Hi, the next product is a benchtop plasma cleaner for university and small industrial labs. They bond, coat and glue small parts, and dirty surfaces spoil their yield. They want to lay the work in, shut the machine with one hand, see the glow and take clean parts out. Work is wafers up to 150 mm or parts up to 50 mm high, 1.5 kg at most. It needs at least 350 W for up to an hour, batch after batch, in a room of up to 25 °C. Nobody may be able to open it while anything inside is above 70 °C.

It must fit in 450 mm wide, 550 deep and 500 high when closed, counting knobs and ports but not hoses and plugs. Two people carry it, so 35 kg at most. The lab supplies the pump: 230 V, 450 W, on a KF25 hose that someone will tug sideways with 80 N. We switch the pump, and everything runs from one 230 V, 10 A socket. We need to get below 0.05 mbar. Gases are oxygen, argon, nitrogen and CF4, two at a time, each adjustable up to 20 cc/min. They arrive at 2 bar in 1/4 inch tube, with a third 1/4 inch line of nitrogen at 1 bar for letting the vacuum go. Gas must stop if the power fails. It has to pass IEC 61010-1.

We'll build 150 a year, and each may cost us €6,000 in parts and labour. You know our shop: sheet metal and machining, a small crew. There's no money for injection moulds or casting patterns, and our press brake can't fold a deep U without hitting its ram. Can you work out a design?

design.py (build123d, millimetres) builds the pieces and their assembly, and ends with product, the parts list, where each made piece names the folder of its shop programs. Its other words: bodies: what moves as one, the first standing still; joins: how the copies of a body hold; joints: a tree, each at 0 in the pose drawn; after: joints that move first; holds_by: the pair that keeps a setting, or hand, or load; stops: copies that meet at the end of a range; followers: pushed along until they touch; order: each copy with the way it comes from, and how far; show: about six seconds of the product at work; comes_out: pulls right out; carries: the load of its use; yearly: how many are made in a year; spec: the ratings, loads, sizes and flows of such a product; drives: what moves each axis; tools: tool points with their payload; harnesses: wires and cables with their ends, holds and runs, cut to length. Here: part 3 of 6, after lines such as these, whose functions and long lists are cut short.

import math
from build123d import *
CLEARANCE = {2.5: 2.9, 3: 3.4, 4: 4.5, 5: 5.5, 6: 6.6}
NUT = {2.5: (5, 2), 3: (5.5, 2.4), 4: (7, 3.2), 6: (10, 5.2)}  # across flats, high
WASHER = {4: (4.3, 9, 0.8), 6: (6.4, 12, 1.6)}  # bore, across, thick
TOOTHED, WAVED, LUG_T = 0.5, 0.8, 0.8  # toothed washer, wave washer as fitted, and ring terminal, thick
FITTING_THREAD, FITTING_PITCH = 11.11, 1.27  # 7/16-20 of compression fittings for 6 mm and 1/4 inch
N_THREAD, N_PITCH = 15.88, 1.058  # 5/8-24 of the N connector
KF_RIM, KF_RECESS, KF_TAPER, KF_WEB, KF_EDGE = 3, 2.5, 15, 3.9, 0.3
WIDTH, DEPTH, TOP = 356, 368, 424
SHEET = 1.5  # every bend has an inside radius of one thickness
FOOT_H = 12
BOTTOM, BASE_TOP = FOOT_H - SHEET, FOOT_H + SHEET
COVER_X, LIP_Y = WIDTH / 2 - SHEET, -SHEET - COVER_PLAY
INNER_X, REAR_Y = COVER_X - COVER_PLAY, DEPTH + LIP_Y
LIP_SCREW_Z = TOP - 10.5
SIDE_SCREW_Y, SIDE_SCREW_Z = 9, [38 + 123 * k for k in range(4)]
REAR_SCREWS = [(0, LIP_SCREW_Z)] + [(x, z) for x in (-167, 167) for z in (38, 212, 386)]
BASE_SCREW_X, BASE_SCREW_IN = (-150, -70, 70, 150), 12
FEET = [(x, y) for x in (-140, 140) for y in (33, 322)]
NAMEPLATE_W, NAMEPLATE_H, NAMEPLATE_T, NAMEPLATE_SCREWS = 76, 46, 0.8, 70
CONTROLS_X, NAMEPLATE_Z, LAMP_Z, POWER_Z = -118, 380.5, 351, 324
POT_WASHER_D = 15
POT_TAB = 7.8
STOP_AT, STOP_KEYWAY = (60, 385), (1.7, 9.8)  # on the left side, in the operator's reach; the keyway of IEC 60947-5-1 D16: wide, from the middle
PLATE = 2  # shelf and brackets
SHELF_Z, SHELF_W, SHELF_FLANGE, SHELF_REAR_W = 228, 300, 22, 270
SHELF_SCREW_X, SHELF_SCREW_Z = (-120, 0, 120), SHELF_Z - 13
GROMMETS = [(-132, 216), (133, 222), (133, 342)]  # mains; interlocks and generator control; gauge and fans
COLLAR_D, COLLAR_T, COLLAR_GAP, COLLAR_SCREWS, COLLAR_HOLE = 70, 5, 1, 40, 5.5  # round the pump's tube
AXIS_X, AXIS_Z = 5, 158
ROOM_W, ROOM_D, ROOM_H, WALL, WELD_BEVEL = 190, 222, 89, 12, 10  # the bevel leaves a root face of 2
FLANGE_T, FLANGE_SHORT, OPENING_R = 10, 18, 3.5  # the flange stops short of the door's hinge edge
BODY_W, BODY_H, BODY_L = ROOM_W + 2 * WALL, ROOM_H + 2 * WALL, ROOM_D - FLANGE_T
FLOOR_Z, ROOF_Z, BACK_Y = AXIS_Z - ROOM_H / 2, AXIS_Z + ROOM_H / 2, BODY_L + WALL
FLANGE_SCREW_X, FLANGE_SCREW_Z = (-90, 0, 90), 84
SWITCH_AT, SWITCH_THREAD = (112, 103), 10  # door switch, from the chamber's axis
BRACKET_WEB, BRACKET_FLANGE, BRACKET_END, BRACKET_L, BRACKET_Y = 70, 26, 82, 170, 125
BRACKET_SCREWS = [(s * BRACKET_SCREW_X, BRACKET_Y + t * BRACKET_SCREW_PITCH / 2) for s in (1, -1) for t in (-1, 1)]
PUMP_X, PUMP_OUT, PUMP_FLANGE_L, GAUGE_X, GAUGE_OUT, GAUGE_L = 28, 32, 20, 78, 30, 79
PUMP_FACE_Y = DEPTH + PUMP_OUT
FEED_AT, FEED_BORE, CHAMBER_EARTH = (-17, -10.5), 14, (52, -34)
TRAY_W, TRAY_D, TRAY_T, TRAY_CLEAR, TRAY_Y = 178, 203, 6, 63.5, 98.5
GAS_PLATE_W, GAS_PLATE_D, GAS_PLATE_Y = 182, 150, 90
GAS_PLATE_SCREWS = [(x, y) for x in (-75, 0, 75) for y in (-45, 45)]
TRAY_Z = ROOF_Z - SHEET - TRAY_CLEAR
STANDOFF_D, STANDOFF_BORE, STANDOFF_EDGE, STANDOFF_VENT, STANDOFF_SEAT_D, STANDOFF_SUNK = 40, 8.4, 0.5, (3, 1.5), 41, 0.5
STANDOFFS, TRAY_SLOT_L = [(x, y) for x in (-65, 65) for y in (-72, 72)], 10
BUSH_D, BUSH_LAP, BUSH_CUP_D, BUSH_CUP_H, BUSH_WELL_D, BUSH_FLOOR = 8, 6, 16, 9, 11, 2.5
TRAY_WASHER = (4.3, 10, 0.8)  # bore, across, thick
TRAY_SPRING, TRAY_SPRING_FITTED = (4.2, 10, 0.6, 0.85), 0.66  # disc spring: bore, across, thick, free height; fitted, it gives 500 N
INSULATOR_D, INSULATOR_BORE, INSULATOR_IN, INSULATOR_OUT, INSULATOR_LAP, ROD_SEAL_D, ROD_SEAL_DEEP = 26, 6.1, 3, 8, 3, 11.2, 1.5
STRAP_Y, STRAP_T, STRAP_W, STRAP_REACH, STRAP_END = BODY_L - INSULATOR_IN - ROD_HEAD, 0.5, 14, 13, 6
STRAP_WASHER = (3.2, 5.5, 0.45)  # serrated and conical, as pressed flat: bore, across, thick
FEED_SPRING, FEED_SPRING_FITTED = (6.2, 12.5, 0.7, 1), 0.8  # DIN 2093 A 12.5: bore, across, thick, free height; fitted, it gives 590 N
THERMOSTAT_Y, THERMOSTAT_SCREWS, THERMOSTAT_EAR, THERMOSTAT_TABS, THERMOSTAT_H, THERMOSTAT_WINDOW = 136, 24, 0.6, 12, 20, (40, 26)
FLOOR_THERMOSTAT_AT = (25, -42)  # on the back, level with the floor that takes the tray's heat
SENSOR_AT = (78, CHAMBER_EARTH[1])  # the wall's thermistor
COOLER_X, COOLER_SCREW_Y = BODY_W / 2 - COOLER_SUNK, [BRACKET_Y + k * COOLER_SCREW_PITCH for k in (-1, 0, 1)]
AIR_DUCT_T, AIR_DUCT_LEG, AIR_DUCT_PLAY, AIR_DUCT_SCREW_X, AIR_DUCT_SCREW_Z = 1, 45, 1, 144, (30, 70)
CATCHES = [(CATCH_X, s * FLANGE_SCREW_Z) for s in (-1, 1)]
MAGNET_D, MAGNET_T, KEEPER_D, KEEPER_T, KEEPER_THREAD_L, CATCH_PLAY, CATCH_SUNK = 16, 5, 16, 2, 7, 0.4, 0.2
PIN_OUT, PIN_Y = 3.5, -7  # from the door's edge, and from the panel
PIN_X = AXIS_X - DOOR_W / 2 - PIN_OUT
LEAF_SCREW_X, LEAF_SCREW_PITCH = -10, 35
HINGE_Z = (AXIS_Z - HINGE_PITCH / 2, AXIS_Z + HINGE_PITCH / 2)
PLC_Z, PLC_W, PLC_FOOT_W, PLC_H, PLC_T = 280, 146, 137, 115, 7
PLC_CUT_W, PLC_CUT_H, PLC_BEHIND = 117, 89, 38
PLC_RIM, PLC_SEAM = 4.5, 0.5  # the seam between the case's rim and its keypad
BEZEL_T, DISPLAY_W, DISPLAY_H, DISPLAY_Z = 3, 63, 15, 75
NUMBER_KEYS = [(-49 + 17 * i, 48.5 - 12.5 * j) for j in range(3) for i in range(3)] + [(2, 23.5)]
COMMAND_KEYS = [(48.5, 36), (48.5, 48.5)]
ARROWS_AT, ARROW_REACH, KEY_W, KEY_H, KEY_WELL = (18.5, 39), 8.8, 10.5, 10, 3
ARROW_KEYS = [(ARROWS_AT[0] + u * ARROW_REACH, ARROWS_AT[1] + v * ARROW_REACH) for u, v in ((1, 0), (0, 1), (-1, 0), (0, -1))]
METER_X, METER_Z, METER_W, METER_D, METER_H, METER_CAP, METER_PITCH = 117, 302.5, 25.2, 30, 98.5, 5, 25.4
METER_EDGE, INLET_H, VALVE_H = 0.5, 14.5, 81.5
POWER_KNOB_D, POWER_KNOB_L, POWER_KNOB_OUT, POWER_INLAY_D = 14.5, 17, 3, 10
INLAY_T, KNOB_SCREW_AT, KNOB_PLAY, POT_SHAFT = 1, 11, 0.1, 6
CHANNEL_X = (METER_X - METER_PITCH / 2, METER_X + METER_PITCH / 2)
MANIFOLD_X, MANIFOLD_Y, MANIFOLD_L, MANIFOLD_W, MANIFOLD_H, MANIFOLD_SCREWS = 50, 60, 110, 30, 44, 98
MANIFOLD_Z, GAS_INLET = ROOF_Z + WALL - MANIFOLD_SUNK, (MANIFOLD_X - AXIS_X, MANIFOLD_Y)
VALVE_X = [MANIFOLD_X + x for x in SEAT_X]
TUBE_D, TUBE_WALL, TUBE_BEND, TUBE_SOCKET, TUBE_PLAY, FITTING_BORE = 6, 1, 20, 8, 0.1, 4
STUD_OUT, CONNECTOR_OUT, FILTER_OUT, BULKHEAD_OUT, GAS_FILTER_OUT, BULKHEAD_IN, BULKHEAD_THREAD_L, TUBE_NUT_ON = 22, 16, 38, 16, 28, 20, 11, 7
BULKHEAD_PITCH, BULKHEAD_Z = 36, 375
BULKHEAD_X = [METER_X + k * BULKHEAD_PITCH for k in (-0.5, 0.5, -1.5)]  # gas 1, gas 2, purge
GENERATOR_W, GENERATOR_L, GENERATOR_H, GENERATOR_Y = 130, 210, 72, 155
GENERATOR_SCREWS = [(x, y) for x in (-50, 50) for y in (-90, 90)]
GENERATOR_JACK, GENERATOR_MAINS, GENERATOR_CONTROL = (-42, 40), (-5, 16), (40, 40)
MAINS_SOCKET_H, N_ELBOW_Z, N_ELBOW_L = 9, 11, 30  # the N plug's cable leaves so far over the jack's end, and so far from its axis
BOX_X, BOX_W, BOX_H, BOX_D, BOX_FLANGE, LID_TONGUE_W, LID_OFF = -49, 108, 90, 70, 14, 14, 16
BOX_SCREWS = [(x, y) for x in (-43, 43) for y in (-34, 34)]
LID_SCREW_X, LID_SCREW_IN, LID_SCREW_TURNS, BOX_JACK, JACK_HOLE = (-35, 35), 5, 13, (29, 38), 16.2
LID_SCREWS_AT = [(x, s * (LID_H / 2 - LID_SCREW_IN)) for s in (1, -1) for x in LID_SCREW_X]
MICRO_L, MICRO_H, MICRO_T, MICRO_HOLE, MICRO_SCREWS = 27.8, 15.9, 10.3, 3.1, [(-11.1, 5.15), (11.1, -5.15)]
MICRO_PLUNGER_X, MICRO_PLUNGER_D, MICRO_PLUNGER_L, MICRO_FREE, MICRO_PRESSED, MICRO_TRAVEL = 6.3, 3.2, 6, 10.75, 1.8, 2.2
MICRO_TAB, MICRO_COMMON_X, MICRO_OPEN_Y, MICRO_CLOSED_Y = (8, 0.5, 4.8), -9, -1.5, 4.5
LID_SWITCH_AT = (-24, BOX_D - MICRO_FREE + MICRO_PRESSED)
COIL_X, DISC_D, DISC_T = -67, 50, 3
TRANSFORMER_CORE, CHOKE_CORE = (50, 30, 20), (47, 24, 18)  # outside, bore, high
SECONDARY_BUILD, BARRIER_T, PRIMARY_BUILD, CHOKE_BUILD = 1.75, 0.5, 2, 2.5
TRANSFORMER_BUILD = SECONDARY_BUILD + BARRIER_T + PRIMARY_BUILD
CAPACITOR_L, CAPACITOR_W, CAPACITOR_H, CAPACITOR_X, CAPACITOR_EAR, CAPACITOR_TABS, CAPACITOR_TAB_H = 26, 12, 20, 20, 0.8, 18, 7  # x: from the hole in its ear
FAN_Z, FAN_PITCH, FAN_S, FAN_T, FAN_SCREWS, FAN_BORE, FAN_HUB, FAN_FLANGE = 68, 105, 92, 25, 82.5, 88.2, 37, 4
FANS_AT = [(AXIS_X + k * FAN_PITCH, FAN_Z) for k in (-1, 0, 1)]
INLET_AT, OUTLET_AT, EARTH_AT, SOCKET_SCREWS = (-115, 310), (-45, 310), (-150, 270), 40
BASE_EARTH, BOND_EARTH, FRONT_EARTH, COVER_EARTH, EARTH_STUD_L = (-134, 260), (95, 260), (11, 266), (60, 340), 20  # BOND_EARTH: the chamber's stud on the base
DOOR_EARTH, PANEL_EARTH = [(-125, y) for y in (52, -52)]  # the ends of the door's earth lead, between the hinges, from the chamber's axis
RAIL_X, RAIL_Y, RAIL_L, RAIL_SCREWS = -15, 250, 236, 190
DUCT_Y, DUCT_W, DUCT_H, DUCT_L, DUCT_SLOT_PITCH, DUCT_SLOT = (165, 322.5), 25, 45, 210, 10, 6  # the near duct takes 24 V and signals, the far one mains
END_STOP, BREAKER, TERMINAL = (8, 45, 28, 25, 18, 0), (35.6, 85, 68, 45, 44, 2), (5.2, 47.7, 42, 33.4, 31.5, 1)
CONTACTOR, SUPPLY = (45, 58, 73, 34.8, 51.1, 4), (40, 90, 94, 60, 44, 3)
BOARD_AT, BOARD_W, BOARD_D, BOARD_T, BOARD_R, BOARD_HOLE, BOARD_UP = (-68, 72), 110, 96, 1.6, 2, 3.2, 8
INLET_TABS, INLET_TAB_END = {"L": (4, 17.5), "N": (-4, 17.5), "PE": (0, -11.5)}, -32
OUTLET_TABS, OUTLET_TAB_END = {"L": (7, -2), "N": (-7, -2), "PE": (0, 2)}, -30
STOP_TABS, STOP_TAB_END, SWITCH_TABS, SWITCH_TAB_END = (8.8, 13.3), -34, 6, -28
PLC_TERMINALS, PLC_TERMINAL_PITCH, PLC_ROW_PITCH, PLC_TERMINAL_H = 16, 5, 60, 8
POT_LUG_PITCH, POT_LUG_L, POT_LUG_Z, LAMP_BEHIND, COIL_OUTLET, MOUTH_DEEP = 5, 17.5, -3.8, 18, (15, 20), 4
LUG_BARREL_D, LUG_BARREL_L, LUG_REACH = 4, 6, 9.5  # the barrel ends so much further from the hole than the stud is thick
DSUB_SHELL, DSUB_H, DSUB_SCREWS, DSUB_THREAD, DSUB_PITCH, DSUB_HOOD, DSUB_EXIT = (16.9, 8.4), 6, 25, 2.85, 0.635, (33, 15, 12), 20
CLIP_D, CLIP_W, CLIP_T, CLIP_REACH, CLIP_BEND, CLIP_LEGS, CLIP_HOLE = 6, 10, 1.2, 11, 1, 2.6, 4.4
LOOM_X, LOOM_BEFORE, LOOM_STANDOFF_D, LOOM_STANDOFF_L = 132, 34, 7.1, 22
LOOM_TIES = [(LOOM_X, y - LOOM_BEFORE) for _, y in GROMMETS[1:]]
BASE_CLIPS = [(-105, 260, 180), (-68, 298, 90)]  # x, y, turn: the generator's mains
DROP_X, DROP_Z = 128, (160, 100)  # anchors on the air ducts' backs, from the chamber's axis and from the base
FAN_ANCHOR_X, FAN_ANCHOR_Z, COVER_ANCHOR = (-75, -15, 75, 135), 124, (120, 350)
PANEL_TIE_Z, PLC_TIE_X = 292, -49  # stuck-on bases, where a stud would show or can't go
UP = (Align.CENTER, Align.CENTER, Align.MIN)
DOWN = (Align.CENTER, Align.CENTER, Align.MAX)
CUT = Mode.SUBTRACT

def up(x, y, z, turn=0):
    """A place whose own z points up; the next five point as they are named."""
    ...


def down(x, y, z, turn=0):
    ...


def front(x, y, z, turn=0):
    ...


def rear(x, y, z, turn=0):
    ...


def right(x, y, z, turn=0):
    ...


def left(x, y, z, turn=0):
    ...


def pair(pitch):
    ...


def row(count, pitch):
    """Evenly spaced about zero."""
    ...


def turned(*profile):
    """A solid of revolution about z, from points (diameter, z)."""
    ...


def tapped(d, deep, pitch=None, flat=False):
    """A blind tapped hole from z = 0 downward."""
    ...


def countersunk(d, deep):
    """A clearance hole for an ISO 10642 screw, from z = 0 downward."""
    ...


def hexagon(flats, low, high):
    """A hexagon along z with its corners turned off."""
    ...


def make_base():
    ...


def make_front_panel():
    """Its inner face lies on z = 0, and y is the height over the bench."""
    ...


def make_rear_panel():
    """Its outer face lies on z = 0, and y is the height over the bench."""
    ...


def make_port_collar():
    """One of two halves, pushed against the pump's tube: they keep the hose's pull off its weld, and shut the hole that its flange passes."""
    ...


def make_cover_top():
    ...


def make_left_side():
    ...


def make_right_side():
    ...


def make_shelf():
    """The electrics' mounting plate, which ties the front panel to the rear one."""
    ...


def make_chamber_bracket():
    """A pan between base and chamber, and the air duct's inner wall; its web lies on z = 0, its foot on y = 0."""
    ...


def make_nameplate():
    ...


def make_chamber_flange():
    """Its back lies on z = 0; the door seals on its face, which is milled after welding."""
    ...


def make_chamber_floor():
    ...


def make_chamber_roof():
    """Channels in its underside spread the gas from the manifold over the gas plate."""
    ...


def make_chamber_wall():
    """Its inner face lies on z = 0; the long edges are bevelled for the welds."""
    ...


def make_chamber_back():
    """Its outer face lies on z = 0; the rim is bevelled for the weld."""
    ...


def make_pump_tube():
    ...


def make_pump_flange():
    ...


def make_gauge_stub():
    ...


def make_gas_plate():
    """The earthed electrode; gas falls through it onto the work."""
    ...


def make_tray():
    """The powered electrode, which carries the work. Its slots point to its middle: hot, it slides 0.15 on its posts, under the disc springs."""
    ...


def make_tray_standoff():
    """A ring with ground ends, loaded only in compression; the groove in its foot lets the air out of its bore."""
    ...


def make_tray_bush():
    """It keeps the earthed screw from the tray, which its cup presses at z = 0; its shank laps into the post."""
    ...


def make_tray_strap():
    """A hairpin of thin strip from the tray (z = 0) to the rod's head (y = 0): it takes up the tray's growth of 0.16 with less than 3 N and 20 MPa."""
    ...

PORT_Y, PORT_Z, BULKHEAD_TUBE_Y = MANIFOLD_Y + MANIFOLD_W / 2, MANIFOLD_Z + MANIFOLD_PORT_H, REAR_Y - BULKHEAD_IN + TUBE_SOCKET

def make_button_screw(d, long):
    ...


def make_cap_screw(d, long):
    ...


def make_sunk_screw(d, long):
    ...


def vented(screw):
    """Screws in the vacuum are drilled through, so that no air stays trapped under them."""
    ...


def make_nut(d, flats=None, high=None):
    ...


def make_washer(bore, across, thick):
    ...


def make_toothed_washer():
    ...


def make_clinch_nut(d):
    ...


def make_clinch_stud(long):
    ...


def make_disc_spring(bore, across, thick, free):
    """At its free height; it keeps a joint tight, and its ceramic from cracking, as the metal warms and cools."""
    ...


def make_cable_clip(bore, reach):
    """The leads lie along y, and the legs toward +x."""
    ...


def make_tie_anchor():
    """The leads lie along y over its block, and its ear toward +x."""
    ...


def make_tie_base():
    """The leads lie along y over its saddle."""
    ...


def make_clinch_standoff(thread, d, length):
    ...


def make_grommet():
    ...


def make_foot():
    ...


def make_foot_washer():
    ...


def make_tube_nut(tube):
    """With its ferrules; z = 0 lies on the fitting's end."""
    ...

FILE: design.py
def dsub_shell(grown):
    """The D of a D-sub 9, so much larger all round than the inside of the male shell."""
    with BuildSketch() as shell:
        Trapezoid(DSUB_SHELL[0] + 2 * grown + 1, DSUB_SHELL[1] + 2 * grown, 80)
        fillet(shell.vertices(), 2.5 + grown)
    return shell.sketch


def dsub_socket():
    """A male D-sub 9 on z = 0, between its two jack posts."""
    with BuildPart() as socket:
        Box(31, 12.5, 1, align=UP)
        with BuildSketch(Plane.XY.offset(1)):
            add(dsub_shell(0.5))
            add(dsub_shell(0), mode=CUT)
            with GridLocations(DSUB_SCREWS, 0, 2, 1):
                RegularPolygon(2.4, 6, major_radius=False, rotation=30)
                Circle(DSUB_THREAD / 2, mode=CUT)
        extrude(amount=DSUB_H - 1)
    return socket.part


def make_dsub_plug():
    """z = 0 lies on the socket's jack posts, and the cable leaves along x."""
    wide, high, deep = DSUB_HOOD
    with BuildPart() as plug:
        with BuildSketch():
            RectangleRounded(wide, high, 2)
        extrude(amount=deep)
        extrude(dsub_shell(-0.2), amount=-4.5)
        with Locations(right(0, 0, deep / 2)):
            Cylinder(4, DSUB_EXIT, align=UP)  # strain relief
        with GridLocations(DSUB_SCREWS, 0, 2, 1):  # jack screws
            Cylinder(DSUB_THREAD / 2, 4, align=DOWN)
            with Locations((0, 0, deep)):
                Cylinder(2.5, 1.5, align=UP)
    return plug.part


def make_gauge_head():
    with BuildPart() as head:
        with BuildSketch(Plane.XY.offset(28)):
            RectangleRounded(33, 33, 4)
        extrude(amount=GAUGE_L - 28)
        with Locations(up(0, 0, GAUGE_L, 180)):
            add(dsub_socket())
    return head.part


def make_centring_ring():
    return turned((16, -4), (17, -4), (17, -KF_WEB / 2), (18, -KF_WEB / 2), (18, KF_WEB / 2), (17, KF_WEB / 2), (17, 4), (16, 4))


def make_kf_clamp_half():
    """The half toward +y; the two knuckles lie side by side at -x, and the bolt swings into the lugs' slot."""
    with BuildPart() as half:
        Cylinder(22.5, 16)
        with Locations((25.5, 0, 0)):
            Box(22, 18, 16)  # lug
        add(turned((0, -8), (22, -8), (22, -6.04), (34, -4.43), (34, 4.43), (22, 6.04), (22, 8), (0, 8)), mode=CUT)
        with Locations((33, 0, 0)):
            Box(10, 20, 5, mode=CUT)
        with Locations((0, 16, 0)):
            Box(80, 30, 16, mode=Mode.INTERSECT)
        with Locations((-27.5, 0, 4)):
            Cylinder(4.5, 8)
            with Locations((4, 3, 0)):
                Box(9, 2.5, 8)
    return half.part


def make_kf_clamp_bolt():
    with BuildPart() as bolt:
        for y, d, long in ((-6, 5, 38), (11, 10, 4), (-13, 11, 8)):  # bolt, eye, wing nut
            with Locations(front(30.5, y, 0)):
                Cylinder(d / 2, long)
        with Locations((30.5, -18, 0)):
            Box(3, 10, 26)
    return bolt.part


# ================================================================ bought: controller and front controls
def key_wells():
    with BuildSketch(Plane.XY.offset(PLC_T)) as wells:
        with Locations(*NUMBER_KEYS, *COMMAND_KEYS):
            RectangleRounded(KEY_W + 0.3, KEY_H + 0.3, 1.5)
        with Locations(*ARROW_KEYS):
            RectangleRounded(KEY_W + 0.3, KEY_W + 0.3, 1.5, rotation=45)
    return wells.sketch


def bezel_outline():
    with BuildSketch() as outline:
        with BuildLine():
            ThreePointArc((44, 60), (49.5, 88), (52.5, 116.5))
            ThreePointArc((52.5, 116.5), (0, 119.5), (-52.5, 116.5))
            ThreePointArc((-52.5, 116.5), (-49.5, 88), (-44, 60))
            Line((-44, 60), (44, 60))
        make_face()
        fillet(outline.vertices(), 1.5)
    return outline.sketch


def controller_outline(inset=0):
    foot, head, low, high = PLC_FOOT_W / 2 - inset, PLC_W / 2 - inset, inset, PLC_H - inset
    with BuildSketch() as outline:
        with BuildLine():
            for s in (-1, 1):
                ThreePointArc((s * foot, low), (s * (head - 0.8), PLC_H / 2), (s * head, high))
            Line((-foot, low), (foot, low))
            Line((-head, high), (head, high))
        make_face()
        fillet(outline.vertices(), 3)
    return outline.sketch


def make_controller_case():
    with BuildPart() as case:
        extrude(controller_outline(), amount=PLC_T, dir=(0, 0, 1))
        fillet(case.edges().group_by(Axis.Z)[-1], 2.5)
        with BuildSketch(Plane.XY.offset(PLC_T)):
            add(controller_outline(PLC_RIM))
            add(controller_outline(PLC_RIM + PLC_SEAM), mode=CUT)
        extrude(amount=-PLC_SEAM, mode=CUT)
        extrude(key_wells(), amount=-KEY_WELL, mode=CUT)
        extrude(Plane.XY.offset(1) * bezel_outline(), amount=PLC_T, mode=CUT)
        with BuildSketch():
            with Locations((0, PLC_H / 2)):
                RectangleRounded(PLC_CUT_W - 1, PLC_CUT_H - 1, 2)
        extrude(amount=-PLC_BEHIND)
        with Locations((0, PLC_H / 2, -15)):
            with GridLocations(PLC_CUT_W - 1, 0, 2, 1):
                Box(6, 12, 6, mode=CUT)  # slots for the clamps
        with Locations((0, PLC_H / 2, -PLC_BEHIND)):
            with GridLocations(0, PLC_ROW_PITCH, 1, 2):
                Box(82, 12, PLC_TERMINAL_H, align=DOWN)  # plug-in terminals
            with GridLocations(6, 0, 14, 1):
                Box(2, 26, 3, mode=CUT)
        with Locations((0, PLC_H / 2, -PLC_BEHIND - PLC_TERMINAL_H)):
            with GridLocations(PLC_TERMINAL_PITCH, PLC_ROW_PITCH, PLC_TERMINALS, 2):
                Box(3, 3, 4, mode=CUT)
    return case.part


def make_controller_bezel():
    with BuildPart() as bezel:
        extrude(Plane.XY.offset(1) * bezel_outline(), amount=PLC_T + BEZEL_T - 1)
        fillet(bezel.edges().group_by(Axis.Z)[-1], 1.2)
        for z, wider in ((PLC_T - 0.5, 0), (PLC_T + BEZEL_T, 3)):
            with BuildSketch(Plane.XY.offset(z)):
                with Locations((0, DISPLAY_Z)):
                    Rectangle(DISPLAY_W + 2.6 * wider, DISPLAY_H + 1.8 * wider)
        loft(mode=CUT)
        with Locations((0, DISPLAY_Z, PLC_T - 0.5)):
            Box(DISPLAY_W + 4, DISPLAY_H + 4, PLC_T, align=DOWN, mode=CUT)
    return bezel.part


def make_controller_display():
    with BuildPart() as display:
        with Locations((0, DISPLAY_Z, 1)):
            Box(DISPLAY_W + 4, DISPLAY_H + 4, PLC_T - 1.5, align=UP)
    return display.part


def make_key(high):
    with BuildPart() as key:
        with BuildSketch(Plane.XY.offset(1)):
            RectangleRounded(KEY_W, high, 1.4)
        extrude(amount=-1 - KEY_WELL)
        fillet(key.edges().group_by(Axis.Z)[-1], 0.7)
    return key.part


def make_controller_clamp():
    """It hooks into the case's side at x = 0, and its screw bears on the panel."""
    with BuildPart() as clamp:
        Box(10, 16, 10, align=(Align.MIN, Align.CENTER, Align.CENTER))
        Box(6, 12, 6)
        with Locations((6, 0)):
            Hole(1.5)
    return clamp.part


def make_lamp():
    with BuildPart() as lamp:
        add(turned((0, 7), (7.2, 7), (8, 1.5), (9, 1.5), (10, 1), (10, 0), (8, 0), (8, 0.4 - LAMP_BEHIND), (7.2, -LAMP_BEHIND), (0, -LAMP_BEHIND)))
        fillet(lamp.edges().group_by(Axis.Z)[-1], 1.5)
    return lamp.part


def make_potentiometer_body():
    with BuildPart() as body:
        add(turned((0, -8.5), (15.5, -8.5), (16.5, -8), (16.5, 0), (7, 0), (7, 7), (6.12, 7), (6.12, -1.5), (0, -1.5)))
        with Locations((0, -6.25, -2.6)):  # the track's board, with the lugs riveted on
            Box(14, 12.5, 1.4)
        with Locations(*[(x, -POT_LUG_L / 2, POT_LUG_Z) for x in row(3, POT_LUG_PITCH)]):
            Box(2.2, POT_LUG_L, 0.5, align=UP)
        with Locations((POT_TAB, 0, 0.5)):
            Box(0.9, 2.4, 2)
    return body.part


def make_potentiometer_shaft():
    with BuildPart() as shaft:
        add(turned((0, -1.4), (POT_SHAFT, -1.4), (POT_SHAFT, 19.5), (POT_SHAFT - 1, 20), (0, 20)))
        with Locations((0, 6.5, 15)):
            Box(10, 10, 10, mode=CUT)
    return shaft.part


def make_potentiometer_nut():
    with BuildPart() as nut:
        Cylinder(POT_WASHER_D / 2, 0.5, align=UP)
        add(hexagon(10, 0.5, 2.5))
        Hole(3.5)
    return nut.part


# ================================================================ bought: electrics
def make_door_switch():
    with BuildPart() as switch:
        add(turned((0, -22), (13, -22), (13, -3), (10, -3), (10, FLANGE_T - 1), (0, FLANGE_T - 1)))
        add(hexagon(14, -6, 0))
        add(turned((0, -5), (6.1, -5), (6.1, 1), (4.1, 1), (4.1, FLANGE_T), (0, FLANGE_T)), mode=CUT)
        with Locations(*[(x, 0, SWITCH_TAB_END) for x in pair(SWITCH_TABS)]):
            Box(0.5, 2.8, 6, align=UP)
    return switch.part


def make_door_switch_plunger():
    with BuildPart() as plunger:
        add(turned((0, -4), (6, -4), (6, -2), (4, -2), (4, FLANGE_T), (0, FLANGE_T)))
        fillet(plunger.edges().group_by(Axis.Z)[-1], 1.2)
    return plunger.part


def make_lid_switch():
    """One side lies on z = 0, and the plunger points along y."""
    with BuildPart() as switch:
        with BuildSketch():
            RectangleRounded(MICRO_L, MICRO_H, 1)
            with Locations(*MICRO_SCREWS):
                Circle(MICRO_HOLE / 2, mode=CUT)
        extrude(amount=MICRO_T)
        with Locations(front(MICRO_PLUNGER_X, MICRO_H / 2, MICRO_T / 2)):
            Cylinder(MICRO_PLUNGER_D / 2 + 0.1, MICRO_PLUNGER_L, align=UP, mode=CUT)
        with Locations(up(MICRO_COMMON_X, -MICRO_H / 2, MICRO_T / 2, -90), *[(MICRO_L / 2, y, MICRO_T / 2) for y in (MICRO_OPEN_Y, MICRO_CLOSED_Y)]):
            Box(*MICRO_TAB, align=(Align.MIN, Align.CENTER, Align.CENTER))
    return switch.part


def make_lid_switch_plunger():
    with BuildPart() as plunger:
        with Locations(front(MICRO_PLUNGER_X, MICRO_FREE, MICRO_T / 2)):
            Cylinder(MICRO_PLUNGER_D / 2, MICRO_PLUNGER_L, align=UP)
        fillet(plunger.edges().group_by(Axis.Y)[-1], 1)
    return plunger.part


def make_thermostat_cap():
    """The sensing cap, which lies on z = 0, with its bracket."""
    with BuildPart() as cap:
        with BuildSketch():
            Circle(10)
            SlotCenterToCenter(THERMOSTAT_SCREWS, 8)
            with GridLocations(THERMOSTAT_SCREWS, 0, 2, 1):
                Circle(CLEARANCE[3] / 2, mode=CUT)
        extrude(amount=THERMOSTAT_EAR)
        add(turned((14, 0), (17, 0), (17, 2), (15, 2), (15, 4.5), (14, 4.5)))
    return cap.part


def make_thermostat_body():
    with BuildPart() as body:
        add(turned((0, THERMOSTAT_EAR), (14, THERMOSTAT_EAR), (14, 4.5), (15, 4.5), (15, 10.6), (14.2, 11), (0, 11)))
        with Locations((0, 0, 11)):
            Box(1.6, 13, 3)  # rib between the tabs
        with Locations(*[(x, 0, THERMOSTAT_H) for x in pair(THERMOSTAT_TABS)]):
            Box(0.8, 6.3, 10, align=DOWN)
    return body.part


def make_generator():
    back = GENERATOR_L / 2
    with BuildPart() as generator:
        Box(GENERATOR_W, GENERATOR_L, GENERATOR_H, align=UP)
        fillet(generator.edges().filter_by(Axis.Y), 2)
        with Locations((0, 0, GENERATOR_H)):
            with GridLocations(8, 0, 15, 1):
                Box(6, GENERATOR_L, 14, align=DOWN, mode=CUT)  # heat sink
        with Locations(front(0, -back, 28)):
            with GridLocations(8, 0, 13, 1):
                Box(3, 36, 4, mode=CUT)  # air slots
        with Locations(*[down(x, y, 0) for x, y in GENERATOR_SCREWS]):
            add(tapped(4, 9), mode=CUT)
        with Locations(rear(GENERATOR_JACK[0], back, GENERATOR_JACK[1])):
            Box(25, 25, 2, align=UP)
            add(turned((8, 2), (N_THREAD, 2), (N_THREAD, 16), (8, 16)))
        with Locations(rear(GENERATOR_MAINS[0], back + MAINS_SOCKET_H, GENERATOR_MAINS[1])):  # shrouded header for a 3-pole pluggable terminal, pitch 5.08, 320 V
            Box(19, 18, MAINS_SOCKET_H, align=DOWN)
            Box(15.6, 15.3, MAINS_SOCKET_H - 1, align=DOWN, mode=CUT)
        with Locations(rear(GENERATOR_CONTROL[0], back, GENERATOR_CONTROL[1], 180)):
            add(dsub_socket())
    return generator.part


def make_blocking_capacitor():
    """The hole in its ear lies on the origin."""
    with BuildPart() as capacitor:
        with BuildSketch():
            with Locations((CAPACITOR_X / 2, 0)):
                SlotCenterToCenter(CAPACITOR_X, CAPACITOR_W - 2)
            Circle(CLEARANCE[4] / 2, mode=CUT)
        extrude(amount=CAPACITOR_EAR)
        with BuildSketch():
            with Locations((CAPACITOR_X, 0)):
                RectangleRounded(CAPACITOR_L, CAPACITOR_W, 1)
        extrude(amount=CAPACITOR_H)
        with Locations(*[(CAPACITOR_X + x, 0, CAPACITOR_H) for x in pair(CAPACITOR_TABS)]):
            Box(0.5, 4.8, CAPACITOR_TAB_H, align=UP)
    return capacitor.part


def make_n_jack():
    """z = 0 is the wall's inner face."""
    with BuildPart() as jack:
        add(turned((0, -9), (2.4, -9), (2.4, -5), (8, -5), (8, 0), (N_THREAD, 0), (N_THREAD, 17), (8, 17), (8, 8), (3, 8), (3, 14), (0, 14)))
        add(hexagon(19, -3, 0))
    return jack.part


def make_n_plug():
    """z = 0 lies on the jack's end, and the cable leaves along x."""
    with BuildPart() as plug:
        add(turned((0, 0), (N_THREAD, 0), (N_THREAD, -8), (20, -8), (20, 4), (12, 5), (0, 5)))
        with Locations(right(0, 0, N_ELBOW_Z)):
            Box(13, 13, 13)
            Cylinder(3.5, N_ELBOW_L, align=UP)  # crimp sleeve and boot
    return plug.part


def make_ring_terminal(d):
    """The wire leaves along x."""
    with BuildPart() as terminal:
        with BuildSketch():
            Circle(d / 2 + 2.25)
            Rectangle(d + 4, 3.4, align=(Align.MIN, Align.CENTER))
            Circle(WASHER[d][0] / 2, mode=CUT)
        extrude(amount=LUG_T)
        with Locations(right(d + LUG_REACH, 0, LUG_BARREL_D / 2)):
            Cylinder(LUG_BARREL_D / 2, LUG_BARREL_L, align=DOWN)
    return terminal.part


def make_fan_frame():
    with BuildPart() as frame:
        with BuildSketch(Plane.XY, Plane.XY.offset(FAN_T - FAN_FLANGE)):
            RectangleRounded(FAN_S, FAN_S, 4)
        extrude(amount=FAN_FLANGE)
        Cylinder(FAN_S / 2 - 0.2, FAN_T, align=UP)
        Cylinder(FAN_BORE / 2, FAN_T, align=UP, mode=CUT)
        Cylinder(FAN_HUB / 2, 3, align=UP)  # motor's base
        with PolarLocations(FAN_S / 4, 4):
            Box(FAN_S / 2 - 2, 4.2, 3, align=UP)
        with GridLocations(FAN_SCREWS, FAN_SCREWS, 2, 2):
            Hole(2.15)
    return frame.part


def make_fan_rotor():
    low, high, tip = 3.4, FAN_T - 0.5, FAN_BORE / 2 - 1.2
    with BuildPart() as blade:
        for r, lean in ((FAN_HUB / 2 - 5, 60), (tip + 2, 32)):
            with BuildSketch(Plane.YZ.offset(r)):
                with Locations((0, (low + high) / 2)):
                    Rectangle((high - low - 3) / math.sin(math.radians(lean)), 1.2, rotation=lean)
        loft()
        Cylinder(tip, high, align=UP, mode=Mode.INTERSECT)
    with BuildPart() as rotor:
        add(turned((0, low), (FAN_HUB, low), (FAN_HUB, high - 0.8), (FAN_HUB - 1.6, high), (0, high)))
        with PolarLocations(0, 7):
            add(blade.part)
    return rotor.part


def appliance_flange(wide, high):
    """The screwed flange of an IEC 60320 inlet or outlet."""
    with BuildPart() as flange:
        with BuildSketch():
            RectangleRounded(wide, high, 2)
            SlotCenterToCenter(SOCKET_SCREWS, 10)
        extrude(amount=3)
        with Locations((-SOCKET_SCREWS / 2, 0, 3), (SOCKET_SCREWS / 2, 0, 3)):
            add(countersunk(3, 3), mode=CUT)
    return flange.part


def make_mains_inlet():
    pins = [(-7, -15.5), (7, -15.5), (0, -11.5)]
    with BuildPart() as inlet:
        add(appliance_flange(31, 51.5))
        with BuildSketch():
            RectangleRounded(27.1, 47.1, 2.3)
        extrude(amount=-24)
        with BuildSketch(Plane.XY.offset(3)):
            with Locations((0, -13.5)):
                Polygon((-12.3, -8.3), (12.3, -8.3), (12.3, 3.3), (7.3, 8.3), (-7.3, 8.3), (-12.3, 3.3), align=None)
        extrude(amount=-16.5, mode=CUT)
        with Locations(*[(x, y, -14) for x, y in pins]):
            Box(2, 4, 15.5, align=UP)
        with Locations(*[(*tab, INLET_TAB_END) for tab in INLET_TABS.values()]):
            Box(0.8, 4.8, 8, align=UP)
        with Locations((0, 14, 3)):
            Box(19.2, 13, 18, mode=CUT)  # the rocker's well
        with BuildSketch(Plane.XY.offset(3)):  # fuse drawer
            Rectangle(24, 8)
            Rectangle(23, 7, mode=CUT)
        extrude(amount=-1.5, mode=CUT)
    return inlet.part


def make_mains_rocker():
    with BuildPart() as rocker:
        with BuildSketch(Plane.XZ.offset(-14)):
            with Locations((0, 2)):
                Polygon((-8.2, -3), (8.2, -3), (8.8, 3.2), (0, 1.8), (-8.8, 3.2), align=None, rotation=9)
        extrude(amount=6.3, both=True)
    return rocker.part


def make_pump_outlet():
    pins = OUTLET_TABS.values()
    with BuildPart() as outlet:
        add(appliance_flange(35, 28))
        with BuildSketch():
            RectangleRounded(29.1, 23.1, 2.3)
        extrude(amount=-22)
        with BuildSketch(Plane.XY.offset(3)):
            RectangleRounded(27, 20, 2)
            Polygon((-11.5, -7.7), (11.5, -7.7), (11.5, 3), (6.8, 7.7), (-6.8, 7.7), (-11.5, 3), align=None, mode=CUT)
            with Locations(*pins):
                Rectangle(2.4, 4.6)
        extrude(amount=-17, mode=CUT)
        with Locations(*[(x, y, OUTLET_TAB_END) for x, y in pins]):
            Box(0.8, 4.8, 8, align=UP)
    return outlet.part


def make_stop_body():
    with BuildPart() as body:
        add(turned((0, -9.5), (16, -9.5), (16, 0), (20, 0), (20, 4), (18, 5), (13.4, 5), (13.4, 0), (0, 0)))
        Box(*[size - 0.2 for size in (*STOP_KEYWAY, SHEET)], align=(Align.CENTER, Align.MIN, Align.MAX))  # key
    return body.part


def make_stop_head():
    with BuildPart() as head:
        add(turned((0, 4.2), (13.1, 4.2), (13.1, 13), (28, 13), (30, 14), (30, 27), (0, 27)))
        fillet(head.edges().group_by(Axis.Z)[-1], 7)
    return head.part


def make_stop_nut():
    with BuildPart() as nut:
        add(turned((16, 0), (20, 0), (20, 4), (16, 4)))
        with PolarLocations(10, 12):
            Cylinder(1, 4, align=UP, mode=CUT)
    return nut.part


def make_stop_contacts():
    with BuildPart() as contacts:
        with BuildSketch(Plane.XY.offset(-9.5)):
            RectangleRounded(20, 20, 2)
        extrude(amount=-6)
        with Locations(*[(x, 0, -15.5) for x in pair(STOP_TABS[0])]):
            Box(8.5, 17.8, 12.5, align=DOWN)
        with Locations((0, 0, STOP_TAB_END)):
            with GridLocations(*STOP_TABS, 2, 2):
                Box(2.8, 0.5, 18.5, align=UP)
    return contacts.part


def make_din_rail():
    half = [(13.5, 0), (13.5, 6.5), (17.5, 6.5), (17.5, 7.5), (12.5, 7.5), (12.5, 1)]  # EN 60715, 35 x 7.5
    with BuildPart() as rail:
        with BuildSketch(Plane.YZ):
            Polygon(*half, *[(-y, z) for y, z in half[::-1]], align=None)
        extrude(amount=RAIL_L / 2, both=True)
        with GridLocations(RAIL_SCREWS, 0, 2, 1):
            Hole(CLEARANCE[4] / 2)
    return rail.part


def pole_x(device, pole):
    return (pole + 0.5) * device[0] / device[5] - device[0] / 2


def make_rail_device(device):
    """A device for the 35 mm rail, whose face lies on z = 0; wires go in at +y and -y."""
    wide, high, deep, nose, shoulder, poles = device
    with BuildPart() as case:
        with Locations((0, 0, -5.5)):
            Box(wide, high, shoulder + 5.5, align=UP)
            Box(wide, nose, deep + 5.5, align=UP)
            Box(wide, 32, 5.5, align=UP, mode=CUT)
        Box(wide, 35.2, 1, align=DOWN, mode=CUT)
        for pole in range(poles):
            x, mouth = pole_x(device, pole), min(0.65 * wide / poles, 7)
            with Locations((x, -high / 2, 0.55 * shoulder), (x, high / 2, 0.55 * shoulder)):
                Box(mouth, 2 * MOUTH_DEEP, mouth, mode=CUT)
            with Locations((x, -(high + nose) / 4, shoulder), (x, (high + nose) / 4, shoulder)):
                Cylinder(mouth / 2, 8, mode=CUT)  # terminal screws
        if device == BREAKER:
            with Locations((0, 5, deep)):
                Box(wide - 6, 7, 9, align=UP)  # toggle
        if device == TERMINAL:
            with Locations((0, 0, deep)):
                Cylinder(1.25, 12, align=DOWN, mode=CUT)  # socket for a bridge
    return case.part


def make_terminal_bridge():
    with BuildPart() as bridge:
        Box(2 * TERMINAL[0] - 1, 3.5, 4, align=UP)
        with GridLocations(TERMINAL[0], 0, 2, 1):
            Cylinder(1.25, 11, align=DOWN)
    return bridge.part


def make_duct():
    with BuildPart() as duct:
        Box(DUCT_L, DUCT_W, DUCT_H, align=UP)
        with Locations((0, 0, 1.5)):
            Box(DUCT_L, DUCT_W - 3, DUCT_H, align=UP, mode=CUT)
        with Locations((0, 0, 8)):
            with GridLocations(DUCT_SLOT_PITCH, 0, DUCT_L // DUCT_SLOT_PITCH, 1):
                Box(DUCT_SLOT, DUCT_W, DUCT_H, align=UP, mode=CUT)
        with GridLocations(RAIL_SCREWS, 0, 2, 1):
            Hole(CLEARANCE[4] / 2)
    return duct.part


def make_duct_cover():
    with BuildPart() as cover:
        with Locations((0, 0, 1.2)):
            Box(DUCT_L, DUCT_W + 2.4, 5, align=DOWN)
        Box(DUCT_L, DUCT_W, 5, align=DOWN, mode=CUT)
    return cover.part


# ================================================================ where the pieces stand
DOOR = front(AXIS_X, -FLANGE_T, AXIS_Z)
HINGES = [front(PIN_X, PIN_Y, z) for z in HINGE_Z]
DOOR_SWITCH = front(AXIS_X + SWITCH_AT[0], 0, AXIS_Z + SWITCH_AT[1])
MAGNETS, KEEPERS = [DOOR * up(x, y, -CATCH_SUNK) for x, y in CATCHES], [DOOR * down(x, y, CATCH_SUNK) for x, y in CATCHES]
LEAF_SEATS = {d: [hinge * Pos(LEAF_SCREW_X, y, PIN_Y) for hinge in HINGES for y in places] for d, places in ((4, [0]), (3, pair(LEAF_SCREW_PITCH)))}
PLC = front(0, 0, PLC_Z)
PLC_CLAMPS = [PLC * up(s * (PLC_CUT_W - 1) / 2, PLC_H / 2, -15, 90 - 90 * s) for s in (1, -1)]
POT = front(CONTROLS_X, SHEET, POWER_Z, 180)
POWER_KNOB = front(CONTROLS_X, -POWER_KNOB_OUT, POWER_Z)
BORES = [up(x, -METER_D / 2, METER_Z) for x in CHANNEL_X]
NEEDLES = [front(x, -METER_D, METER_Z + VALVE_H) for x in CHANNEL_X]
STUDS = [rear(x, 0, METER_Z + h) for h in (INLET_H, VALVE_H) for x in CHANNEL_X]
SOLENOIDS = [up(x, MANIFOLD_Y, MANIFOLD_Z + MANIFOLD_H) for x in VALVE_X]
PORTS = [rear(x, PORT_Y, PORT_Z) for x in VALVE_X]
BULKHEADS = [rear(x, REAR_Y, BULKHEAD_Z) for x in BULKHEAD_X]
INLET_ENDS = [union * Pos(Z=out) for union, out in zip(BULKHEADS, (GAS_FILTER_OUT, GAS_FILTER_OUT, BULKHEAD_OUT))]
TRAY_SEATS = [up(AXIS_X + x, TRAY_Y + y, TRAY_Z) for x, y in STANDOFFS]
FEED_X, FEED_Z = AXIS_X + FEED_AT[0], AXIS_Z + FEED_AT[1]
FEED_SPRING_Y = BACK_Y + INSULATOR_OUT + WASHER[6][2]
FEED_LUG = rear(FEED_X, FEED_SPRING_Y + FEED_SPRING_FITTED + NUT[6][1], FEED_Z, 90)
THERMOSTAT, CUT_OUT = rear(AXIS_X + FLOOR_THERMOSTAT_AT[0], BACK_Y, AXIS_Z + FLOOR_THERMOSTAT_AT[1]), up(AXIS_X, THERMOSTAT_Y, ROOF_Z + WALL)
COLLAR = rear(AXIS_X + PUMP_X, REAR_Y, AXIS_Z)
COLLAR_SEATS = [COLLAR * Pos(x, y) for y in pair(COLLAR_SCREWS) for x in pair(COLLAR_SCREWS)]
CLIPS = [up(x, y, BASE_TOP, turn) for x, y, turn in BASE_CLIPS]
LOOM_ANCHORS = [up(x, y, SHELF_Z - PLATE + LOOM_STANDOFF_L, 180) for x, y in LOOM_TIES]
LOOM_SEATS = [anchor * Pos(CLIP_REACH) for anchor in LOOM_ANCHORS]
DROP_ANCHORS = [rear(AXIS_X + s * DROP_X, BRACKET_Y + BRACKET_L / 2 + AIR_DUCT_T, BASE_TOP + z, 90 + 90 * s) for s in (1, -1) for z in DROP_Z]
PANEL_ANCHORS = [front(x, REAR_Y - SHEET, FAN_ANCHOR_Z, 90) for x in FAN_ANCHOR_X] + [right(-COVER_X, *COVER_ANCHOR)]
ANCHORS, TIE_BASES = DROP_ANCHORS + PANEL_ANCHORS + LOOM_ANCHORS, [rear(CONTROLS_X, SHEET, PANEL_TIE_Z), rear(PLC_TIE_X, PLC_BEHIND, PLC_Z + PLC_H / 2)]
CLIP_STUDS = [(hold * Pos(CLIP_REACH), t) for holds, t in ((CLIPS, SHEET), (DROP_ANCHORS, AIR_DUCT_T), (PANEL_ANCHORS, SHEET)) for hold in holds]  # each with the sheet that it stands in
SIDES = [up(AXIS_X, BRACKET_Y, BASE_TOP, turn) * Location(Plane.YZ) for turn in (0, 180)]  # right and left: y points up from the base, z outward from the chamber's axis
COOLERS = [side * Pos(0, AXIS_Z - BASE_TOP, COOLER_X) for side in SIDES]
AIR_DUCT_SEATS = [end(AXIS_X + s * AIR_DUCT_SCREW_X, BRACKET_Y + y, BASE_TOP + z) for s in (1, -1) for end, y in zip((front, rear), pair(BRACKET_L)) for z in AIR_DUCT_SCREW_Z]
STRAP_SEATS = [up(FEED_X, STRAP_Y - STRAP_REACH, TRAY_Z + STRAP_T), front(FEED_X, STRAP_Y - STRAP_T, FEED_Z)]
SENSOR = rear(AXIS_X + SENSOR_AT[0], BACK_Y, AXIS_Z + SENSOR_AT[1], 180)
GAUGE_JOINT = front(AXIS_X + GAUGE_X, BACK_Y + GAUGE_OUT + KF_WEB / 2, AXIS_Z)
GAUGE = rear(AXIS_X + GAUGE_X, BACK_Y + GAUGE_OUT + KF_WEB, AXIS_Z)
BOX = rear(AXIS_X + BOX_X, BACK_Y, AXIS_Z)

JACK = BOX * right(BOX_W / 2 - SHEET, *BOX_JACK, 90)
GENERATOR_BACK_Y = GENERATOR_Y + GENERATOR_L / 2
PLUGS = [rear(AXIS_X + GENERATOR_JACK[0], GENERATOR_BACK_Y + 16, BASE_TOP + GENERATOR_JACK[1]), JACK * up(0, 0, 17, 180)]
DSUB_PLUGS = [GAUGE * up(0, 0, GAUGE_L + DSUB_H, 180), rear(AXIS_X + GENERATOR_CONTROL[0], GENERATOR_BACK_Y + DSUB_H, BASE_TOP + GENERATOR_CONTROL[1], 180)]
LID_SCREWS = [BOX * Pos(x, y, BOX_D + SHEET) for x, y in LID_SCREWS_AT]
LID_SWITCH = BOX * left(-BOX_W / 2, *LID_SWITCH_AT, -90)
CAPACITOR, RETURN_LUGS = BOX * Pos(*BOX_SCREWS[0], SHEET), [BOX * up(*screw, SHEET + TOOTHED, turn) for screw, turn in zip(BOX_SCREWS[1::2], (0, 180))]
COILS = rear(AXIS_X + COIL_X, BACK_Y + SHEET, AXIS_Z)
TRANSFORMER_H, CHOKE_H = TRANSFORMER_CORE[2] + 2 * TRANSFORMER_BUILD, CHOKE_CORE[2] + 2 * CHOKE_BUILD
DISC_Z = (0, DISC_T + TRANSFORMER_H, 2 * DISC_T + TRANSFORMER_H + CHOKE_H)
TRANSFORMER, CHOKE = COILS * Pos(Z=DISC_Z[1] - TRANSFORMER_H / 2), COILS * Pos(Z=DISC_Z[2] - CHOKE_H / 2)
FANS = [front(x, REAR_Y - SHEET, z) for x, z in FANS_AT]
INLET, OUTLET = (rear(x, REAR_Y, z) for x, z in (INLET_AT, OUTLET_AT))
STOP = left(-WIDTH / 2, *STOP_AT, -90)
EARTH_STUDS = [front(EARTH_AT[0], REAR_Y, EARTH_AT[1]), up(*BASE_EARTH, FOOT_H), right(-INNER_X, *FRONT_EARTH), right(-WIDTH / 2, *COVER_EARTH), up(*BOND_EARTH, FOOT_H)]
LUG_STEP = LUG_T + TOOTHED + NUT[4][1]
# Rear panel: from the inlet, to the rail. Base: from the rail, to the chamber. Front panel: from the rail, to the cover. Cover
EARTH_LUGS = [EARTH_STUDS[stud] * up(0, 0, SHEET + TOOTHED + NUT[4][1] + tier * LUG_STEP, turn)
              for stud, tier, turn in ((0, 0, 90), (0, 1, 0), (1, 0, -90), (4, 0, -90), (2, 0, 60), (2, 1, 100), (3, 0, 90))]
EARTH_SEATS = [stud * Pos(Z=SHEET) for stud in EARTH_STUDS] + [lug * Pos(Z=LUG_T) for lug in EARTH_LUGS]
CHAMBER_LUG = rear(AXIS_X + CHAMBER_EARTH[0], BACK_Y + TOOTHED, AXIS_Z + CHAMBER_EARTH[1], -135)
DOOR_LUGS = [DOOR * down(*DOOR_EARTH, -TOOTHED, 90), DOOR * up(*PANEL_EARTH, TOOTHED - FLANGE_T, 90)]
RAIL_FACE = SHELF_Z + 7.5
RAIL_ROW = [END_STOP, BREAKER, *[TERMINAL] * 7, CONTACTOR, CONTACTOR, SUPPLY, END_STOP]  # terminals: L, L, N, N and three earths
RAIL_AT = [up(RAIL_X + sum(d[0] for d in RAIL_ROW[:k]) + (device[0] - sum(d[0] for d in RAIL_ROW)) / 2, RAIL_Y, RAIL_FACE) for k, device in enumerate(RAIL_ROW)]
BOARD_TOP = SHELF_Z + BOARD_UP + BOARD_T


def each(places, piece):
    return [place * piece for place in places]


if __name__ == "__main__":
    screw_m3x6, screw_m4x8, screw_m4x12 = make_button_screw(3, 6), make_button_screw(4, 8), make_button_screw(4, 12)
    sunk_m4x10, clinch_m3, toothed_washer = make_sunk_screw(4, 10), make_clinch_nut(3), make_toothed_washer()
    clinch_m4, nut_m4, washer_m4, lug_m4 = make_clinch_nut(4), make_nut(4), make_washer(*WASHER[4]), make_ring_terminal(4)
    fitting_nut, tube_nut = make_nut(FITTING_THREAD, 16, 4), make_tube_nut(TUBE_D)
    key, terminal, thermostat_cap, thermostat_body = make_key(KEY_H), make_rail_device(TERMINAL), make_thermostat_cap(), make_thermostat_body()
    assembly = Compound(children=[
        up(0, 0, FOOT_H) * make_base(),  # Base-1
        front(0, SHEET, 0) * make_front_panel(),  # Front panel-1
        front(0, REAR_Y, 0) * make_rear_panel(),  # Rear panel-1
        up(0, 0, TOP - SHEET) * make_cover_top(),  # Cover top-1
        Location(Plane.YZ.offset(-WIDTH / 2)) * make_left_side(),  # Left side-1
        Location(Plane.YZ.offset(COVER_X)) * make_right_side(),  # Right side-1
        up(0, 0, SHELF_Z - PLATE) * make_shelf(),  # Shelf-1
        *each([side * Pos(Z=BRACKET_WEB) for side in SIDES], make_chamber_bracket()),  # Chamber bracket
        front(CONTROLS_X, 0, NAMEPLATE_Z) * make_nameplate(),  # Nameplate-1
        *each([front(CONTROLS_X + x, -NAMEPLATE_T, NAMEPLATE_Z) for x in pair(NAMEPLATE_SCREWS)], make_button_screw(2.5, 6)),  # Nameplate screw
        *each([rear(CONTROLS_X + x, SHEET, NAMEPLATE_Z) for x in pair(NAMEPLATE_SCREWS)], make_nut(2.5)),  # Nameplate nut
        *each([up(x, y, FOOT_H) for x, y in FEET], make_foot()),  # Foot
        *each([up(x, y, FOOT_H) for x, y in FEET], make_foot_washer()),  # Foot washer
        *each([down(x, y, FOOT_H - 3.4) for x, y in FEET], make_button_screw(5, 10)),  # Foot screw
        *each([up(x, y, BASE_TOP) for x, y in FEET], make_clinch_nut(5)),  # Foot nut
        *each([up(x, y, BASE_TOP) for y in (BASE_SCREW_IN, REAR_Y - BASE_SCREW_IN) for x in BASE_SCREW_X], clinch_m4),  # Base nut
        *each([down(x, y, BOTTOM) for y in (BASE_SCREW_IN, REAR_Y - BASE_SCREW_IN) for x in BASE_SCREW_X], screw_m4x8),  # Base screw
        *each([up(AXIS_X + x, y, BASE_TOP + PLATE) for x, y in BRACKET_SCREWS], clinch_m4),  # Bracket nut
        *each([down(AXIS_X + x, y, z) for z in (FOOT_H, FLOOR_Z - WALL - PLATE) for x, y in BRACKET_SCREWS], screw_m4x8),  # Bracket screw
        *each([right(SHEET - INNER_X, SIDE_SCREW_Y, z) for z in SIDE_SCREW_Z] + [left(INNER_X - SHEET, SIDE_SCREW_Y, z) for z in SIDE_SCREW_Z], clinch_m4),  # Cover nut
        *each([rear(0, SHEET, LIP_SCREW_Z)] + [front(x, REAR_Y - SHEET, z) for x, z in REAR_SCREWS], clinch_m4),  # Cover nut
        *each([left(-WIDTH / 2, SIDE_SCREW_Y, z) for z in SIDE_SCREW_Z] + [right(WIDTH / 2, SIDE_SCREW_Y, z) for z in SIDE_SCREW_Z], screw_m4x8),  # Cover screw
        *each([front(0, LIP_Y, LIP_SCREW_Z)] + [rear(x, DEPTH, z) for x, z in REAR_SCREWS], screw_m4x8),  # Cover screw
        *each([front(x, REAR_Y - SHEET - PLATE, SHELF_SCREW_Z) for x in SHELF_SCREW_X], clinch_m4),  # Shelf nut
        *each([rear(x, REAR_Y, SHELF_SCREW_Z) for x in SHELF_SCREW_X], screw_m4x8),  # Shelf screw
        *each([up(x, y, SHELF_Z) for x, y in GROMMETS], make_grommet()),  # Grommet
        *each([COLLAR, COLLAR * Rot(Z=180)], make_port_collar()),  # Port collar
        *each([seat * down(0, 0, -SHEET) for seat in COLLAR_SEATS], clinch_m4),  # Collar nut
        *each([seat * Pos(Z=COLLAR_T) for seat in COLLAR_SEATS], washer_m4),  # Collar washer
        *each([seat * Pos(Z=COLLAR_T + WASHER[4][2]) for seat in COLLAR_SEATS], screw_m4x12),  # Collar screw
        *each(CLIPS, make_cable_clip(CLIP_D, CLIP_REACH)),  # Cable clip
        *each([seat * Pos(Z=-LOOM_STANDOFF_L) for seat in LOOM_SEATS], make_clinch_standoff(4, LOOM_STANDOFF_D, LOOM_STANDOFF_L)),  # Loom standoff
        *each([seat * Pos(Z=CLIP_LEGS) for seat in LOOM_SEATS], washer_m4),  # Loom washer
        *each([seat * Pos(Z=CLIP_LEGS + WASHER[4][2]) for seat in LOOM_SEATS], screw_m4x8),  # Loom screw
        *each(ANCHORS, make_tie_anchor()),  # Tie anchor
        *each(TIE_BASES, make_tie_base()),  # Tie base
        *each([stud * Pos(Z=-t) for stud, t in CLIP_STUDS], make_clinch_stud(10)),  # Clip stud
        *each([stud * Pos(Z=CLIP_LEGS) for stud, _ in CLIP_STUDS], washer_m4),  # Clip washer
        *each([stud * Pos(Z=CLIP_LEGS + WASHER[4][2]) for stud, _ in CLIP_STUDS], nut_m4),  # Clip nut

        front(AXIS_X, 0, AXIS_Z) * make_chamber_flange(),  # Chamber flange-1
        up(AXIS_X, 0, FLOOR_Z - WALL) * make_chamber_floor(),  # Chamber floor-1
        up(AXIS_X, 0, ROOF_Z) * make_chamber_roof(),  # Chamber roof-1
        *each([left(AXIS_X - ROOM_W / 2, BODY_L / 2, AXIS_Z), right(AXIS_X + ROOM_W / 2, BODY_L / 2, AXIS_Z)], make_chamber_wall()),  # Chamber wall
        front(AXIS_X, BACK_Y, AXIS_Z) * make_chamber_back(),  # Chamber back-1
        rear(AXIS_X + PUMP_X, BODY_L, AXIS_Z) * make_pump_tube(),  # Pump tube-1
        front(AXIS_X + PUMP_X, PUMP_FACE_Y, AXIS_Z) * make_pump_flange(),  # Pump flange-1
        front(AXIS_X + GAUGE_X, BACK_Y + GAUGE_OUT, AXIS_Z) * make_gauge_stub(),  # Gauge stub-1
        *each([rear(AXIS_X + x, SHEET, AXIS_Z - FLANGE_SCREW_Z) for x in FLANGE_SCREW_X], make_button_screw(5, 10)),  # Lower flange screw
        *each([rear(AXIS_X + x, SHEET + PLATE, AXIS_Z + FLANGE_SCREW_Z) for x in FLANGE_SCREW_X], make_button_screw(5, 12)),  # Upper flange screw
        up(AXIS_X, GAS_PLATE_Y, ROOF_Z - SHEET) * make_gas_plate(),  # Gas plate-1
        *each([down(AXIS_X + x, GAS_PLATE_Y + y, ROOF_Z - SHEET) for x, y in GAS_PLATE_SCREWS], vented(screw_m4x8)),  # Gas plate screw
        up(AXIS_X, TRAY_Y, TRAY_Z - TRAY_T) * make_tray(),  # Tray-1
        *each([up(AXIS_X + x, TRAY_Y + y, FLOOR_Z - STANDOFF_SUNK) for x, y in STANDOFFS], make_tray_standoff()),  # Tray standoff
        *each(TRAY_SEATS, make_tray_bush()),  # Tray bush
        *each([seat * Pos(Z=BUSH_FLOOR) for seat in TRAY_SEATS], make_washer(*TRAY_WASHER)),  # Tray washer
        *each([seat * Pos(Z=BUSH_FLOOR + TRAY_WASHER[2]) for seat in TRAY_SEATS], make_disc_spring(*TRAY_SPRING)),  # Tray spring
        *each([seat * Pos(Z=BUSH_FLOOR + TRAY_WASHER[2] + TRAY_SPRING_FITTED) for seat in TRAY_SEATS], vented(make_cap_screw(4, 35))),  # Tray screw
        up(FEED_X, STRAP_Y, TRAY_Z) * make_tray_strap(),  # Tray strap-1
        *each(STRAP_SEATS, make_washer(*STRAP_WASHER)),  # Strap washer
        *each([seat * Pos(Z=STRAP_WASHER[2]) for seat in STRAP_SEATS], vented(screw_m3x6)),  # Strap screw
